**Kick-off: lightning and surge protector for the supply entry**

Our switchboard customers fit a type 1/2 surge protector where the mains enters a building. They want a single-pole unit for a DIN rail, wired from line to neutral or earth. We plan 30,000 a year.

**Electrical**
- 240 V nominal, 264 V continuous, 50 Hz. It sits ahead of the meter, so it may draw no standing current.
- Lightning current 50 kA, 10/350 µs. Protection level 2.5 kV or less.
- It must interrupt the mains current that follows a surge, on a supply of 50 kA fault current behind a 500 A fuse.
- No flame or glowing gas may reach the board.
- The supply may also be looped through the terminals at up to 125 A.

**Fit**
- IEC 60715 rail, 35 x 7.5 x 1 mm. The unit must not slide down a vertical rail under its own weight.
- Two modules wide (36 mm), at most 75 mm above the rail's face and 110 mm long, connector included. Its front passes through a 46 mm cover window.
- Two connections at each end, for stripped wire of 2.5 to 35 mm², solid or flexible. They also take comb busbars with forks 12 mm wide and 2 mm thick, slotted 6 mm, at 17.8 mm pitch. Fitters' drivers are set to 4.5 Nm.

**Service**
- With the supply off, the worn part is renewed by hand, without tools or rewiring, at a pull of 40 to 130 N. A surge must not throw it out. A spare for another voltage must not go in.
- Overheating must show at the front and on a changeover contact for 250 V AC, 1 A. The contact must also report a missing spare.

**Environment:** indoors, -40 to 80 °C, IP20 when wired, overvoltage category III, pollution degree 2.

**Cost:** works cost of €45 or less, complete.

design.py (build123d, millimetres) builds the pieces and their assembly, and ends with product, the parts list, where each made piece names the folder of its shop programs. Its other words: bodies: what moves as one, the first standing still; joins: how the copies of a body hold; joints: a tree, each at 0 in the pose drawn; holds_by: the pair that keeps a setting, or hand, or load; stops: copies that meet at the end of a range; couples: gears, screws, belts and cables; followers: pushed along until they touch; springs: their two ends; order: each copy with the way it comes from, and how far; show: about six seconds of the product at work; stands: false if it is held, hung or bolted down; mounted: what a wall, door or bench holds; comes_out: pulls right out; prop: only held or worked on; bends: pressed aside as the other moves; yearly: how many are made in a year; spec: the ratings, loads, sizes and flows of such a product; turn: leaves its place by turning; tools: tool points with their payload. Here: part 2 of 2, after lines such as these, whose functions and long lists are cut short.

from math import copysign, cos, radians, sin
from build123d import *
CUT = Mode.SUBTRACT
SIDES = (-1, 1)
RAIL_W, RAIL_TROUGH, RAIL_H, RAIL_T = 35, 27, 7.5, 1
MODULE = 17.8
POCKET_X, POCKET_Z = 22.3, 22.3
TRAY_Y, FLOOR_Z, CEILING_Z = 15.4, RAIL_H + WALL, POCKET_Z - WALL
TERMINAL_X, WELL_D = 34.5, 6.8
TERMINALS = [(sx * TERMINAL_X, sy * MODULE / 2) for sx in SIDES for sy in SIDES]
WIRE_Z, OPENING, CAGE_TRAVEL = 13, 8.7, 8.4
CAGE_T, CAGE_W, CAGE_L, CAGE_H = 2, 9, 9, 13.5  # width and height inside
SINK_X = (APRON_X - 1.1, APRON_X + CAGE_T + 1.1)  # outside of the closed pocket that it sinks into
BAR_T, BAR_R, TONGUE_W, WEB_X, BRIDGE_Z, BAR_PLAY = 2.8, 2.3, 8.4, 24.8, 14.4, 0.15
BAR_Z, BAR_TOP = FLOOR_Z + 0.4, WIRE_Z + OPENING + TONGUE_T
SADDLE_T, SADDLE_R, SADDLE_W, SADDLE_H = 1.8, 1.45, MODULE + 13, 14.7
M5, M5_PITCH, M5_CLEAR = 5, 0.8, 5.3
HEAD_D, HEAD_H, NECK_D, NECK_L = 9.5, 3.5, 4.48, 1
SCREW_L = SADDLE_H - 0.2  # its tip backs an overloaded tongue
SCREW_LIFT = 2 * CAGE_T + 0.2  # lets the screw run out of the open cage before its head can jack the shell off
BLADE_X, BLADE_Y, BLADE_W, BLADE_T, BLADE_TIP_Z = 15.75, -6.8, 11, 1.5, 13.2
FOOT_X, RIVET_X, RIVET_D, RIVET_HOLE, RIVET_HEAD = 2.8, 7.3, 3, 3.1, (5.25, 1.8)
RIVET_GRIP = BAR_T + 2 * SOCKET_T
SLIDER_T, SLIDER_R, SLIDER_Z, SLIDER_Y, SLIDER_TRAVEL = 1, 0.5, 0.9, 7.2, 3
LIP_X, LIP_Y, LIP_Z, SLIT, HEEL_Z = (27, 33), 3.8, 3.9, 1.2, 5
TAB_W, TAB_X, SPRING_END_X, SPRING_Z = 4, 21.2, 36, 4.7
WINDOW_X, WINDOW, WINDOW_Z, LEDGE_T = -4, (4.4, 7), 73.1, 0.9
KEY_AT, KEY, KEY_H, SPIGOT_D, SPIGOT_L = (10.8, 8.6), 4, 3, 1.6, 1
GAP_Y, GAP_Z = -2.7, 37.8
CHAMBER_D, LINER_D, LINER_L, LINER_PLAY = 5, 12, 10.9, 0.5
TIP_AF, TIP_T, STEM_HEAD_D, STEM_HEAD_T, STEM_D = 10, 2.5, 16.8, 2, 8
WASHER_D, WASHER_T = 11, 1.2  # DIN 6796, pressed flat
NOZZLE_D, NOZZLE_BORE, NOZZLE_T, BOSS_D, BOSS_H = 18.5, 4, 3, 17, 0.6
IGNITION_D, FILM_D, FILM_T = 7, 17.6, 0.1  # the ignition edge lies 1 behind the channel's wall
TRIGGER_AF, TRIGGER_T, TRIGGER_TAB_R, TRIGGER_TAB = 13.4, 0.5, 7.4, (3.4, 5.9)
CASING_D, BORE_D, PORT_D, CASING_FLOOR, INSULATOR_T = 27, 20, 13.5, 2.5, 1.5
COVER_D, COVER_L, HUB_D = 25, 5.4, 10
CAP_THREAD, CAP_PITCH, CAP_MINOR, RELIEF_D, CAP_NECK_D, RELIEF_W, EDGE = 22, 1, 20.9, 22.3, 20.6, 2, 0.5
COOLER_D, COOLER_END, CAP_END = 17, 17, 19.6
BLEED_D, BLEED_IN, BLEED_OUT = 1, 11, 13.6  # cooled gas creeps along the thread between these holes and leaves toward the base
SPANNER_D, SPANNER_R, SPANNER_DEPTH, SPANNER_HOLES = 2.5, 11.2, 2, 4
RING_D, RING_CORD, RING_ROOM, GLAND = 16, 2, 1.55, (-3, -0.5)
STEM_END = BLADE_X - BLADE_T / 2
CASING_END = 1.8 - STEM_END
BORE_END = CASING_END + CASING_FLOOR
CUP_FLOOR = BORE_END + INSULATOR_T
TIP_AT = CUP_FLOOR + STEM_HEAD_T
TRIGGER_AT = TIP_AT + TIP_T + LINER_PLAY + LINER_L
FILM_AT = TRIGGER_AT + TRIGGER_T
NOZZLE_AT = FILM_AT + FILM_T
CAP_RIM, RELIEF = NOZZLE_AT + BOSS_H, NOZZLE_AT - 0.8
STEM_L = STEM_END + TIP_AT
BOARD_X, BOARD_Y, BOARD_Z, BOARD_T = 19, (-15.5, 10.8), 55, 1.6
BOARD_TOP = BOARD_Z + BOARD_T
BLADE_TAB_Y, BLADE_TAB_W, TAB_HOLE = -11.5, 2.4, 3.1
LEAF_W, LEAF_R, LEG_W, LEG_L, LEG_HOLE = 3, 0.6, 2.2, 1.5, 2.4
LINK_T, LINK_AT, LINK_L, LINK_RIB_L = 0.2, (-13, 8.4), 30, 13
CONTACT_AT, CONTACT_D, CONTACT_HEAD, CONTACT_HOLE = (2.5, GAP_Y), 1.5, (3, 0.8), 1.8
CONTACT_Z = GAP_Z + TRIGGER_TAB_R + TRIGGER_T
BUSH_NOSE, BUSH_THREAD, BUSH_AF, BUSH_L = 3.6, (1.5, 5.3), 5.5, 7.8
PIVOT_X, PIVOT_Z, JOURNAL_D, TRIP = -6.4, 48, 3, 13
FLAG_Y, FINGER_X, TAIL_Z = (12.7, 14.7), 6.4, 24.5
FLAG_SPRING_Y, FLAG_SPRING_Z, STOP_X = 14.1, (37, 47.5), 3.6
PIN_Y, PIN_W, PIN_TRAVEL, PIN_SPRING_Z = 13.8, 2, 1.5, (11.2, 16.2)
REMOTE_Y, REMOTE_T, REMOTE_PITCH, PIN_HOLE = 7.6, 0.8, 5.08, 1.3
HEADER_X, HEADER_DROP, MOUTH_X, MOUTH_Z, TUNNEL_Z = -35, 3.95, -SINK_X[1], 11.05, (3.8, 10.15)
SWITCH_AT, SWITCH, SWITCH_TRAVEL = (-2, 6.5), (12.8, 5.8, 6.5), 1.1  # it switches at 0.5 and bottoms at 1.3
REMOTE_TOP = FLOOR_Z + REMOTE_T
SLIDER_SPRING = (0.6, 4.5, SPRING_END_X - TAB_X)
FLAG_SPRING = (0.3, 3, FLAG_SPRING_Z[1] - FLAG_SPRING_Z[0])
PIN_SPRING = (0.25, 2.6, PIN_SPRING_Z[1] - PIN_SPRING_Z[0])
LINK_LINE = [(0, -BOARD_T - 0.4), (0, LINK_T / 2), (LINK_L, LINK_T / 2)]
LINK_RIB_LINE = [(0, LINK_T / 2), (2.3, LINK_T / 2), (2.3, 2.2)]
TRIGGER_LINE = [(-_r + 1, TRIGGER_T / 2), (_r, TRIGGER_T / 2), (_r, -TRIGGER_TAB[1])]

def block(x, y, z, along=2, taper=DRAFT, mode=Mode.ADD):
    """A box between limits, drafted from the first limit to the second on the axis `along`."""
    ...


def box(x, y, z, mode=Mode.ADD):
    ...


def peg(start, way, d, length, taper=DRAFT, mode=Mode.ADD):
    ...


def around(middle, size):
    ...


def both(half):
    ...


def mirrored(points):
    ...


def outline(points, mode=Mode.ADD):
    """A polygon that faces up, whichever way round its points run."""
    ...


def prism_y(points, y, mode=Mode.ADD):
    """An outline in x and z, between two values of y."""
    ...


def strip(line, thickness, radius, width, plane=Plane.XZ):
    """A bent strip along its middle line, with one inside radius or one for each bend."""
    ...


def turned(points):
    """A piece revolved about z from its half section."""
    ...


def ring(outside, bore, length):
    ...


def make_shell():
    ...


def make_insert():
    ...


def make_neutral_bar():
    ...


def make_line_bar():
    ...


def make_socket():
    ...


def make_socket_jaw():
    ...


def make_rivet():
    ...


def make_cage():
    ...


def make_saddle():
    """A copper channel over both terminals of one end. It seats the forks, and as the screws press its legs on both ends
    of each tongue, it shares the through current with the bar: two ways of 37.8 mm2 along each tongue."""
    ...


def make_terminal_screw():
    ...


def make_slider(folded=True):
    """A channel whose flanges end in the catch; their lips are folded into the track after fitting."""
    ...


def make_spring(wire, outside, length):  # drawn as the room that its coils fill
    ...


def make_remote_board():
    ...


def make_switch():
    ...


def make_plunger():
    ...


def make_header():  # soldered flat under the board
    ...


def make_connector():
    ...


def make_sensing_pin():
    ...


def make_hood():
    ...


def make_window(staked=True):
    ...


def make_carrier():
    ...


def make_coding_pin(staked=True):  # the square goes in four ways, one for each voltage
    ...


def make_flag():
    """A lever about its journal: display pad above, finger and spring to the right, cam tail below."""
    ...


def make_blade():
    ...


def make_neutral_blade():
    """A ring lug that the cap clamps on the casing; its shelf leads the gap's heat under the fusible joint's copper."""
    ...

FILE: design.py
STEM_SECTION = [(STEM_HEAD_D / 2, 0), (STEM_HEAD_D / 2, STEM_HEAD_T), (STEM_D / 2 + 0.3, STEM_HEAD_T), (STEM_D / 2, STEM_HEAD_T + 0.3),
                (STEM_D / 2, STEM_L)]


def make_stem():
    return turned([(M5 / 2, 0), *STEM_SECTION, (M5 / 2, STEM_L)])


def make_tip(stock=0):  # a socket holds its hexagon through the open casing while the blade screw is tightened
    with BuildPart() as tip:
        with BuildSketch(Plane.XY.offset(-stock)) as plan:
            RegularPolygon(TIP_AF / 2, 6, major_radius=False)
            fillet(plan.vertices(), EDGE)
        extrude(amount=TIP_T + 2 * stock)
    return tip.part


def make_nozzle(stock=0):  # its boss follows the film into the sleeve's skirt
    bore, rim, back = NOZZLE_BORE / 2, NOZZLE_D / 2 + stock, NOZZLE_T + stock
    return turned([(bore, -stock), (BOSS_D / 2, -stock), (BOSS_D / 2, BOSS_H), (rim, BOSS_H), (rim, back), (bore, back)])


def make_film():  # it parts trigger from nozzle, and the second varistor's voltage flashes over its bore
    return ring(FILM_D, IGNITION_D, FILM_T)


def make_trigger_electrode():
    with BuildPart() as electrode:
        with BuildSketch():
            RegularPolygon(TRIGGER_AF / 2, 8, major_radius=False, rotation=22.5)
        extrude(amount=TRIGGER_T)
        strip(TRIGGER_LINE, TRIGGER_T, TRIGGER_T, TRIGGER_TAB[0])
        Hole(IGNITION_D / 2)
    return electrode.part


def make_liner():
    return turned([(CHAMBER_D / 2 + 0.1, 0), (LINER_D / 2, 0), (LINER_D / 2 - 0.1, LINER_L), (CHAMBER_D / 2, LINER_L)])


SPIGOT_R = BORE_D / 2 - RING_ROOM


def make_sleeve():
    """Holds liner, trigger electrode and film. Its spigot enters the insulator between two seals, so no arc gas reaches the line's insulation."""
    bore, r, start, end = LINER_D / 2 + 0.05, BORE_D / 2 - 0.06, TIP_AT + RING_ROOM, CAP_RIM - 0.3
    seat, skirt = TRIGGER_TAB_R, FILM_D / 2 + 0.1
    with BuildPart() as sleeve:
        add(turned([(bore, start), (SPIGOT_R - 0.04, start), (SPIGOT_R + 0.02, GLAND[1]), (r - 0.07, GLAND[1]), (r, end), (skirt, end),
                    (skirt, FILM_AT - 0.05), (seat, FILM_AT - 0.05), (seat, TRIGGER_AT), (bore + 0.11, TRIGGER_AT)]))
        notch = around(0, BUSH_NOSE + 0.7)
        block((seat - 0.05, BORE_D), notch, (end, GLAND[1] + 0.9), mode=CUT)
        prism_y([(seat - 0.6, end), (seat - 0.6, TRIGGER_AT), (seat, TRIGGER_AT - 0.6), (seat, end)], around(0, TRIGGER_TAB[0] + 0.4), CUT)
    return sleeve.part


def make_insulator():  # its whole floor bears on the casing
    r, bore, nose, end = BORE_D / 2 - 0.06, HUB_D / 2 + 0.06, PORT_D / 2 - 0.08, CASING_END - 0.3
    return turned([(bore, end), (nose - 0.03, end), (nose, BORE_END), (r - 0.38, BORE_END), (r - 0.08, BORE_END + 0.3), (r, GLAND[0]),
                   (SPIGOT_R + 0.12, GLAND[0]), (SPIGOT_R + 0.05, CUP_FLOOR), (bore + 0.04, CUP_FLOOR)])


def make_cover():
    back, groove, rim, end = 0.1 - STEM_END, CASING_END - 0.9, CASING_END + COVER_L - 0.2, CUP_FLOOR - 0.35
    bore, r, skirt = STEM_D / 2 + 0.06, CASING_D / 2, COVER_D / 2 + 0.08
    return turned([(bore + 0.05, back), (r - 0.06, back), (r, rim), (skirt + 0.05, rim), (skirt, CASING_END), (PORT_D / 2 + 0.05, CASING_END),
                   (PORT_D / 2 + 0.05, groove), (HUB_D / 2, groove), (HUB_D / 2 - 0.04, end), (bore, end)])


LEAD_IN = 0.9


def make_casing():
    r, step, end = CASING_D / 2, CASING_END + COVER_L, STEM_END
    with BuildPart() as casing:
        add(turned([(PORT_D / 2, CASING_END), (COVER_D / 2 - EDGE, CASING_END), (COVER_D / 2, CASING_END + EDGE), (COVER_D / 2, step), (r, step),
                    (r, end - 0.2), (r - 0.2, end), (CAP_THREAD / 2 + 0.2, end), (CAP_THREAD / 2, end - 0.2), (CAP_THREAD / 2, RELIEF + RELIEF_W),
                    (RELIEF_D / 2, RELIEF + RELIEF_W), (RELIEF_D / 2, RELIEF), (CAP_MINOR / 2, RELIEF), (BORE_D / 2, RELIEF - LEAD_IN),
                    (BORE_D / 2, BORE_END), (PORT_D / 2, BORE_END)]))
        peg((0, 0, CONTACT_AT[0]), (1, 0, 0), M5, r, taper=0, mode=CUT)
        peg((0, 0, BLEED_OUT), (-1, 0, 0), BLEED_D, r, taper=0, mode=CUT)
    return casing.part


NOZZLE_SEAT = NOZZLE_D + 0.1


def make_cap():
    r, rim, flange, neck, seat = CAP_THREAD / 2, CASING_D / 2, STEM_END + BLADE_T, STEM_END - RELIEF_W, NOZZLE_AT + NOZZLE_T
    with BuildPart() as cap:
        add(turned([(NOZZLE_SEAT / 2, CAP_RIM), (r - 0.7, CAP_RIM), (r, CAP_RIM + 0.7), (r, neck), (CAP_NECK_D / 2, neck), (CAP_NECK_D / 2, STEM_END),
                    (r, STEM_END), (r, flange), (rim, flange), (rim, CAP_END - EDGE), (rim - EDGE, CAP_END), (0, CAP_END), (0, COOLER_END),
                    (COOLER_D / 2, COOLER_END), (COOLER_D / 2, seat), (NOZZLE_SEAT / 2, seat)]))
        with Locations((0, 0, CAP_END)), PolarLocations(SPANNER_R, SPANNER_HOLES):
            Hole(SPANNER_D / 2, SPANNER_DEPTH)
        peg((0, 0, BLEED_IN), (0, 1, 0), BLEED_D, rim, taper=0, mode=CUT)
    return cap.part


CONTACT_SECTION = [(0, 0), (CONTACT_HEAD[0] / 2, 0), (CONTACT_HEAD[0] / 2, CONTACT_HEAD[1]), (CONTACT_D / 2, CONTACT_HEAD[1]),
                   *[(r, BOARD_TOP + 1 - CONTACT_Z) for r in (CONTACT_D / 2, 0)]]


def make_trigger_contact():
    return turned(CONTACT_SECTION)


def make_trigger_bush():  # set in sealant, it screws the contact's head down on the trigger electrode's tab
    low, high = BUSH_THREAD
    with BuildPart() as bush:
        add(turned([(0, 0), (BUSH_NOSE / 2, 0), (BUSH_NOSE / 2, low), (M5 / 2, low), (M5 / 2, high), (0, high)]))
        with BuildSketch(Plane.XY.offset(high)):
            RegularPolygon(BUSH_AF / 2, 6, major_radius=False)
        extrude(amount=BUSH_L - high)
        Hole(CONTACT_D / 2 + 0.05)
    return bush.part


def make_trigger_board():
    near, far = BOARD_Y
    left, right, bottom = FINGER_X - 3.6, FINGER_X + 2, LINK_AT[1] - 2.2  # notch for the flag's finger
    with BuildPart() as board:
        with BuildSketch() as plan:
            outline([(-BOARD_X, near), (BOARD_X, near), (BOARD_X, far), (right, far), (right, bottom), (left, bottom), (left, far), (-BOARD_X, far)])
            fillet(plan.vertices(), 1)
            with Locations(*[(s * BLADE_X, BLADE_TAB_Y) for s in SIDES]):
                Circle(TAB_HOLE / 2, mode=CUT)
            with Locations(LINK_AT):
                Circle(LEG_HOLE / 2, mode=CUT)
            with Locations(CONTACT_AT):
                Circle(CONTACT_HOLE / 2, mode=CUT)
        extrude(amount=BOARD_T)
    return board.part


def make_thermal_link():
    """A leaf with a leg in the trigger board. A rib stiffens its tip, so that the flag loads the whole fusible joint and cannot peel it."""
    with BuildPart() as link:
        strip(LINK_LINE, LINK_T, LEAF_R, LEAF_W)
        for s in SIDES:
            box(both(LEG_L), (s * LEG_W / 2, s * LEAF_W), both(5), CUT)
        strip(LINK_RIB_LINE, LINK_T, LEAF_R, LINK_RIB_L, Plane.YZ.offset(LINK_L - LINK_RIB_L / 2))
    return link.part


def make_o_ring(bore, cord):
    return Torus((bore + cord) / 2, cord / 2)


def make_blade_screw():
    with BuildPart() as screw:
        add(turned([(0, -10), (1.9, -10), (2.5, -9.4), (2.5, 0), (4.75, 0), (4.75, 0.4), (4.3, 1.1), (1.9, 2.75), (0, 2.75)]))
        with BuildSketch(Plane.XY.offset(2.75)):
            RegularPolygon(1.5, 6, major_radius=False)
        extrude(amount=-1.6, mode=CUT)
    return screw.part


def make_rail():
    x, low, high = (RAIL_TROUGH - RAIL_T) / 2, RAIL_T / 2, RAIL_H - RAIL_T / 2
    half = [(x, low), (x, high), (RAIL_W / 2, high)]
    with BuildPart() as rail:
        strip(mirrored(half) + half, RAIL_T, 0.8, 2 * MODULE)
    return rail.part


def on_axis(x=0, side=1):
    """A place on the gap's axis, looking toward the line (-1) or the neutral (1) end, with its own x upward."""
    return Plane((x, GAP_Y, GAP_Z), x_dir=(0, 0, 1), z_dir=(side, 0, 0)).location


if __name__ == "__main__":
    cage, saddle, screw = make_cage(), make_saddle(), make_terminal_screw()
    socket, socket_jaw, rivet = make_socket(), make_socket_jaw(), make_rivet()
    sockets = [Location((s * BLADE_X, BLADE_Y, BAR_Z + BAR_T), (0, 0, 90 - s * 90)) for s in SIDES]
    assembly = Compound(children=[
        Location() * make_shell(),  # Shell-1
        Location() * make_insert(),  # Bottom insert-1
        Location() * make_rail(),  # DIN rail-1
        Location() * make_line_bar(),  # Line bar-1
        Location() * make_neutral_bar(),  # Neutral bar-1
        *[place * socket for place in sockets],  # Socket contact
        *[place * socket_jaw for place in sockets],  # Socket jaw
        *[Location((s * RIVET_X, BLADE_Y, BAR_Z + RIVET_GRIP)) * rivet for s in SIDES],  # Socket rivet
        *[Location((x, y, WIRE_Z), (0, 0, copysign(90, -x))) * cage for x, y in TERMINALS],  # Clamp cage
        *[Location((s * TERMINAL_X, 0, BAR_TOP)) * saddle for s in SIDES],  # Terminal saddle
        *[Location((x, y, BAR_TOP + SADDLE_H)) * screw for x, y in TERMINALS],  # Terminal screw
        Location() * make_slider(),  # Rail slider-1
        Location((TAB_X, 0, SPRING_Z), (0, 90, 0)) * make_spring(*SLIDER_SPRING),  # Slider spring-1
        Location((0, 0, FLOOR_Z)) * make_remote_board(),  # Remote board-1
        Location((*SWITCH_AT, REMOTE_TOP)) * make_switch(),  # Microswitch-1
        Location((PIVOT_X, SWITCH_AT[1], PIN_SPRING_Z[1])) * make_plunger(),  # Switch plunger-1
        Location((MOUTH_X, REMOTE_Y, FLOOR_Z)) * make_header(),  # Remote header-1
        Location((MOUTH_X, REMOTE_Y, FLOOR_Z)) * make_connector(),  # Remote connector-1
        Location((PIVOT_X, PIN_Y, PIN_SPRING_Z[1])) * make_sensing_pin(),  # Sensing pin-1
        Location((PIVOT_X, PIN_Y, PIN_SPRING_Z[0])) * make_spring(*PIN_SPRING),  # Pin spring-1
        Location() * make_hood(),  # Hood-1
        Location((WINDOW_X, 0, WINDOW_Z)) * make_window(),  # Window-1
        Location() * make_carrier(),  # Carrier-1
        Location((*KEY_AT, POCKET_Z)) * make_coding_pin(),  # Coding pin-1
        Location((PIVOT_X, 0, PIVOT_Z)) * make_flag(),  # Flag-1
        Location((FINGER_X, FLAG_SPRING_Y, FLAG_SPRING_Z[0])) * make_spring(*FLAG_SPRING),  # Flag spring-1
        on_axis() * make_casing(),  # Casing-1
        on_axis() * make_cap(),  # Casing cap-1
        on_axis() * make_cover(),  # Casing cover-1
        on_axis() * make_insulator(),  # Insulator-1
        on_axis() * make_sleeve(),  # Chamber sleeve-1
        on_axis(TIP_AT, -1) * make_stem(),  # Electrode stem-1
        on_axis(TIP_AT) * make_tip(),  # Electrode tip-1
        on_axis(TRIGGER_AT, -1) * make_liner(),  # Chamber liner-1
        on_axis(TRIGGER_AT) * make_trigger_electrode(),  # Trigger electrode-1
        on_axis(FILM_AT) * make_film(),  # Ignition film-1
        on_axis(NOZZLE_AT) * make_nozzle(),  # Nozzle electrode-1
        on_axis(sum(GLAND) / 2) * make_o_ring(RING_D, RING_CORD),  # O-ring-1
        on_axis(TIP_AT + RING_ROOM / 2) * make_o_ring(LINER_D, RING_CORD),  # Stem seal-1
        Plane.YZ.offset(-STEM_END - BLADE_T).location * make_blade(),  # Contact blade-1
        Plane.YZ.offset(STEM_END).location * make_neutral_blade(),  # Neutral blade-1
        on_axis(-STEM_END - BLADE_T, -1) * ring(WASHER_D, M5_CLEAR, WASHER_T),  # Spring washer-1
        on_axis(-STEM_END - BLADE_T - WASHER_T, -1) * make_blade_screw(),  # Blade screw-1
        Location((0, 0, BOARD_Z)) * make_trigger_board(),  # Trigger board-1
        Location((*LINK_AT, BOARD_TOP)) * make_thermal_link(),  # Thermal link-1
        Location((*CONTACT_AT, CONTACT_Z)) * make_trigger_contact(),  # Trigger contact-1
        Location((*CONTACT_AT, CONTACT_Z + CONTACT_HEAD[1])) * make_trigger_bush(),  # Trigger bush-1
    ])


def made(name, material, finish, **more):
    return {name: {"folder": name.lower().replace(" ", "_"), "material": material, "finish": finish, **more}}


def thread(male, d, pitch, start, end):
    return [{"male": male, "d": d, "pitch": pitch, "from": [0, 0, start], "to": [0, 0, end]}]


def put(copies, way=None, travel=30):
    return {"put": copies.split(", "), **({"from": way, "travel": travel} if way else {})}


UP, DOWN, LEFT, RIGHT, BACK = [0, 0, 1], [0, 0, -1], [-1, 0, 0], [1, 0, 0], [0, 1, 0]
GREY, LIGHT_GREY = "#a9ada9 plastic", "#dad9d6 plastic"
MICROSWITCH = "subminiature changeover microswitch 250 V 1 A 0.75 N"
ENDS = [(1, "Line bar-1", LEFT), (2, "Neutral bar-1", RIGHT)]
FOUR = range(1, 5)
TURNS = CAGE_TRAVEL / M5_PITCH * 360

product = {
    "name": "DIN rail type 1/2 surge arrester",
    "yearly": 30000,
    "pieces": {
        **made("Shell", "PBT-GF30 V0", GREY),
        **made("Bottom insert", "PBT-GF30 V0", GREY),
        **made("Line bar", "copper CuCr1Zr", "tin"),
        **made("Neutral bar", "copper CuCr1Zr", "tin"),
        **made("Socket contact", "beryllium copper", "silver", flexible=True),
        **made("Socket jaw", "beryllium copper", "silver", flexible=True),
        **made("Clamp cage", "steel DC01", "zinc steel", threads=thread(False, M5, M5_PITCH, CAGE_H + 2 * CAGE_T, CAGE_H)),
        **made("Terminal saddle", "copper CuCr1Zr", "tin"),
        **made("Terminal screw", "bolt steel 23MnB4", "zinc steel", threads=thread(True, M5, M5_PITCH, -NECK_L, -SCREW_L)),
        **made("Rail slider", "steel DC01", "nickel", set=True),
        **made("Slider spring", "stainless steel 304", "stainless steel"),
        **made("Remote board", "FR4", "green plastic"),
        **made("Sensing pin", "PBT-GF30 V0", GREY),
        **made("Pin spring", "stainless steel 304", "stainless steel"),
        **made("Hood", "PA6-GF30 V0", LIGHT_GREY),
        **made("Carrier", "PA6-GF30 V0", LIGHT_GREY),
        **made("Window", "PC V0", "clear", set=True),
        **made("Coding pin", "PA6-GF30 V0", LIGHT_GREY, set=True),
        **made("Flag", "PA6-GF30 V0", "#58c552 plastic"),
        **made("Flag spring", "stainless steel 304", "stainless steel"),
        **made("Casing", "steel C45", "nickel", threads=thread(False, CAP_THREAD, CAP_PITCH, STEM_END, RELIEF + RELIEF_W) + [
            {"male": False, "d": M5, "pitch": M5_PITCH, "from": [CASING_D / 2, 0, CONTACT_AT[0]], "to": [BORE_D / 2, 0, CONTACT_AT[0]]}]),
        **made("Casing cap", "steel C45", "nickel", threads=thread(True, CAP_THREAD, CAP_PITCH, CAP_RIM, STEM_END - RELIEF_W)),
        **made("Casing cover", "PA6-GF30 V0", LIGHT_GREY),
        **made("Chamber sleeve", "PPS-GF40", "#5a4632 plastic"),
        **made("Nozzle electrode", "tungsten-copper contact", "copper"),
        **made("Ignition film", "polyimide film", "#b5651d plastic"),
        **made("Trigger electrode", "stainless steel 304", "stainless steel"),
        **made("Chamber liner", "acetal (POM)", "white plastic"),
        **made("Electrode tip", "tungsten-copper contact", "copper"),
        **made("Electrode stem", "copper CuCr1Zr", "silver", threads=thread(False, M5, M5_PITCH, STEM_L, 0)),
        **made("Insulator", "PPS-GF40", "#5a4632 plastic"),
        **made("Contact blade", "copper ETP", "silver"),
        **made("Neutral blade", "copper ETP", "silver"),
        **made("Trigger board", "FR4", "green plastic"),
        **made("Thermal link", "phosphor bronze", "tin", flexible=True),
        **made("Trigger contact", "brass C260", "tin"),
        **made("Trigger bush", "PPS-GF40", "#5a4632 plastic", threads=thread(True, M5, M5_PITCH, *BUSH_THREAD)),
        "Socket rivet": {"bought": "RIVET 3x4.8", "material": "copper ETP", "finish": "copper"},
        "O-ring": {"bought": "ORING 16x2", "material": "rubber FKM low-temperature"},
        "Stem seal": {"bought": "ORING 12x2", "material": "rubber FKM low-temperature"},
        "Blade screw": {"bought": "ISO7380 M5x10"},
        "Spring washer": {"bought": "conical spring washer DIN 6796, size 5", "finish": "blackened steel", "material": "spring steel", "grams": 0.7},
        "Microswitch": {"bought": MICROSWITCH, "finish": "black plastic", "material": "PBT-GF30 V0", "grams": 0.6},
        "Switch plunger": {"bought": MICROSWITCH, "finish": "white plastic", "material": "PBT-GF30 V0", "grams": 0.02},
        "Remote header": {"bought": "angled pin header 3-way 5.08 250 V", "finish": "black plastic", "material": "PA6 V0", "grams": 0.5},
        "Remote connector": {"bought": "plug-on screw terminal 3-way 5.08 250 V 1.5 mm2", "finish": "green plastic", "material": "PA6 V0", "grams": 3},
        "DIN rail": {"bought": "DIN rail TH35-7.5", "finish": "zinc steel", "material": "steel DC01", "grams": 12, "prop": True},
    },
    "bodies": {
        "base": ["Shell-1"],
        "plug": [f"{name}-1" for name in (
            "Hood", "Window", "Carrier", "Coding pin", "Flag spring", "Casing", "Casing cap", "Casing cover", "Insulator", "Chamber sleeve",
            "Electrode stem", "Electrode tip", "Chamber liner", "Trigger electrode", "Ignition film", "Nozzle electrode", "O-ring", "Stem seal",
            "Contact blade", "Neutral blade", "Spring washer", "Blade screw", "Trigger board", "Thermal link", "Trigger contact", "Trigger bush")],
        "flag": ["Flag-1"],
        "slider": ["Rail slider-1"],
        "pin": ["Sensing pin-1"],
        "plunger": ["Switch plunger-1"],
        **{f"screw {k}": [f"Terminal screw-{k}"] for k in FOUR},
        **{f"cage {k}": [f"Clamp cage-{k}"] for k in FOUR},
    },
    "joins": [
        ["Shell-1", "Bottom insert-1", "snap"],
        ["Hood-1", "Carrier-1", "snap"],
        ["Window-1", "Hood-1", "stake"],
        ["Coding pin-1", "Carrier-1", "stake"],
        ["Electrode tip-1", "Electrode stem-1", "braze"],
        ["Nozzle electrode-1", "Casing cap-1", "braze"],
        ["Trigger contact-1", "Trigger bush-1", "glue"],
        *[[blade, "Trigger board-1", "solder"] for blade in ("Contact blade-1", "Neutral blade-1")],
        ["Thermal link-1", "Trigger board-1", "solder"],  # only the leg stays fast: the tip's tin-bismuth lets go at 138 C
        ["Trigger contact-1", "Trigger board-1", "solder"],
        ["Microswitch-1", "Remote board-1", "solder"],
        ["Remote header-1", "Remote board-1", "solder"],
        ["Remote connector-1", "Remote header-1", "press"],  # plugged on, held by its own spring contacts
    ],
    "joints": [
        {"name": "pull", "type": "slide", "on": "base", "moves": "plug", "at": [0, 0, POCKET_Z], "axis": UP, "range": [0, 40],
         "comes_out": True, "holds_by": ["Socket contact-1", "Contact blade-1"]},
        {"name": "trip", "type": "hinge", "on": "plug", "moves": "flag", "at": [PIVOT_X, PIN_Y, PIVOT_Z], "axis": [0, -1, 0], "range": [0, TRIP],
         "holds_by": ["Thermal link-1", "Flag-1"]},  # it trips once and has no reset
        {"name": "release", "type": "slide", "on": "base", "moves": "slider", "at": [sum(LIP_X) / 2, 0, LIP_Z], "axis": RIGHT, "range": [0, SLIDER_TRAVEL]},
        {"name": "sense", "type": "slide", "on": "base", "moves": "pin", "at": [PIVOT_X, PIN_Y, CEILING_Z], "axis": UP, "range": [0, PIN_TRAVEL]},
        {"name": "signal", "type": "slide", "on": "base", "moves": "plunger", "at": [PIVOT_X, SWITCH_AT[1], PIN_SPRING_Z[1]], "axis": UP,
         "range": [0, SWITCH_TRAVEL]},
        # A screw rises only with its cage, or by unscrewing past the cage's open stop
        *[{"name": f"tighten {k}", "type": "turn-slide", "on": "base", "moves": f"screw {k}", "at": [x, y, BAR_TOP + SADDLE_H], "axis": DOWN,
           "range": {"turn": [0, TURNS], "slide": [-SCREW_LIFT, 0]}, "holds_by": [f"Terminal screw-{k}", f"Clamp cage-{k}"]}
          for k, (x, y) in zip(FOUR, TERMINALS)],
        *[{"name": f"clamp {k}", "type": "slide", "on": "base", "moves": f"cage {k}", "at": [x, y, WIRE_Z], "axis": UP,
           "range": [0, CAGE_TRAVEL]} for k, (x, y) in zip(FOUR, TERMINALS)],
    ],
    "couples": [{"follows": f"clamp {k}", "drive": f"tighten {k}.turn", "ratio": M5_PITCH / 360,
                 "between": [f"Clamp cage-{k}", f"Terminal screw-{k}"]} for k in FOUR],
    "bends": [["Thermal link-1", "Flag-1"]],
    "followers": [
        {"joint": "sense", "between": ["Sensing pin-1", "Flag-1"], "toward": 1},
        {"joint": "signal", "between": ["Switch plunger-1", "Sensing pin-1"], "toward": 1},
    ],
    "stops": [
        {"joint": "pull", "at": 0, "between": ["Carrier-1", "Shell-1"]},
        *[{"joint": "trip", "at": at, "between": ["Flag-1", "Carrier-1"]} for at in (0, TRIP)],
        {"joint": "release", "at": 0, "between": ["Rail slider-1", "DIN rail-1"]},
        {"joint": "release", "at": SLIDER_TRAVEL, "between": ["Rail slider-1", "Bottom insert-1"]},
        {"joint": "sense", "at": PIN_TRAVEL, "between": ["Sensing pin-1", "Shell-1"]},
        *[{"joint": f"tighten {k}.slide", "at": 0, "between": [f"Terminal screw-{k}", f"Terminal saddle-{ENDS[k > 2][0]}"]} for k in FOUR],
        *[{"joint": f"tighten {k}.slide", "at": -SCREW_LIFT, "between": [f"Terminal screw-{k}", "Shell-1"]} for k in FOUR],
        *[{"joint": f"clamp {k}", "at": 0, "between": [f"Clamp cage-{k}", "Bottom insert-1"]} for k in FOUR],
        *[{"joint": f"clamp {k}", "at": CAGE_TRAVEL, "between": [f"Clamp cage-{k}", ENDS[k > 2][1]]} for k in FOUR],
    ],
    "springs": [
        {"copy": "Slider spring-1", "from": ["slider", [TAB_X, 0, SPRING_Z]], "to": ["base", [SPRING_END_X, 0, SPRING_Z]]},
        {"copy": "Pin spring-1", "from": ["base", [PIVOT_X, PIN_Y, PIN_SPRING_Z[0]]], "to": ["pin", [PIVOT_X, PIN_Y, PIN_SPRING_Z[1]]]},
        {"copy": "Flag spring-1", "from": ["plug", [FINGER_X, FLAG_SPRING_Y, FLAG_SPRING_Z[0]]],
         "to": ["flag", [FINGER_X, FLAG_SPRING_Y, FLAG_SPRING_Z[1]]]},
    ],
    "order": [
        {"group": "electrode", "steps": [put("Electrode tip-1"), put("Electrode stem-1", LEFT)]},
        {"group": "cap", "steps": [put("Casing cap-1"), put("Nozzle electrode-1", LEFT)]},
        {"group": "chamber", "steps": [
            put("Chamber sleeve-1"), put("O-ring-1", LEFT), *[put(c, RIGHT) for c in ("Chamber liner-1", "Trigger electrode-1", "Ignition film-1")]]},
        {"group": "lead", "steps": [put("Trigger contact-1"), put("Trigger bush-1", UP)]},
        {"group": "trigger", "steps": [put("Trigger board-1"), put("Thermal link-1", UP)]},
        {"group": "gap", "steps": [
            put("Casing-1"), put("Insulator-1", RIGHT, 40), put("@electrode", RIGHT, 40),
            *[put(c, LEFT) for c in ("Casing cover-1", "Contact blade-1", "Spring washer-1", "Blade screw-1")],
            *[put(c, RIGHT, 40) for c in ("Stem seal-1", "@chamber", "Neutral blade-1", "@cap")],
            put("@lead", UP), put("@trigger", UP)]},
        {"group": "hood", "steps": [put("Hood-1"), put("Window-1", UP)]},
        {"group": "plug", "steps": [put("Carrier-1"), put("Coding pin-1", DOWN), put("@gap", UP, 45), put("Flag-1", BACK),
                                    put("Flag spring-1", BACK), put("@hood", UP, 55)]},
        *[{"group": f"terminals {k}", "steps": [
            put(bar), *[put(f"Socket {name}-{k}", UP) for name in ("contact", "jaw", "rivet")],
            put(f"Clamp cage-{2 * k - 1}, Clamp cage-{2 * k}", way), put(f"Terminal saddle-{k}", UP),
            put(f"Terminal screw-{2 * k - 1}, Terminal screw-{2 * k}", UP)]}
          for k, bar, way in ENDS],
        {"group": "remote", "steps": [put("Remote board-1"), put("Microswitch-1, Switch plunger-1", UP), put("Remote header-1", DOWN)]},
        put("Bottom insert-1"), put("Slider spring-1", DOWN), put("Rail slider-1", DOWN),
        # The board slides in with its far end raised, and the switch's joints then sink into the belly
        {"put": ["@remote"], "turn": {"at": [-SINK_X[0], 0, FLOOR_Z], "axis": [0, -1, 0], "angle": 2.3}, "path": [[15.3, 0, 0], [0, 0, 25]]},
        put("Pin spring-1", UP), put("Sensing pin-1", UP), put("@terminals 1", UP), put("@terminals 2", UP),
        put("Shell-1", UP, 50), put("Remote connector-1", LEFT), put("@plug", UP, 45),
        put("DIN rail-1", BACK, 40),  # in use the base is hooked on and swung down until the slider snaps
    ],
    "show": [
        {"move": {"tighten 3.turn": TURNS * 0.6, "tighten 4.turn": TURNS * 0.6}, "seconds": 1.2},
        {"move": {"trip": TRIP}, "seconds": 0.6},
        {"move": {"pull": 36}, "seconds": 1.5},
        {"move": {"trip": 0}, "seconds": 0.4},
        {"move": {"pull": 0}, "seconds": 1.4},
        {"move": {"release": SLIDER_TRAVEL}, "seconds": 0.5},
        {"move": {"release": 0}, "seconds": 0.4},
    ],
    "stands": False,
    "mounted": ["DIN rail-1"],
    "spec": {
        "size": [95.2, 35.6, 74.5], "volts": 264, "amps": 125, "hz": 50, "ka": 50, "bil_kv": 4, "watts_lost": 2, "celsius": [-40, 80],
        "ip": 20,  # with the plug in and a wire in every terminal
        "mates": [["Bottom insert-1", "DIN foot", [0, 0, RAIL_H], UP], ["Shell-1", "comb terminal"]],
        "loads": [{"joint": "tighten 1", "newton_metres": 4.5}],
        "swap": {"pull": UP, "grip": "Hood-1", "release": "friction", "live": False, "tools": False},
    },
}
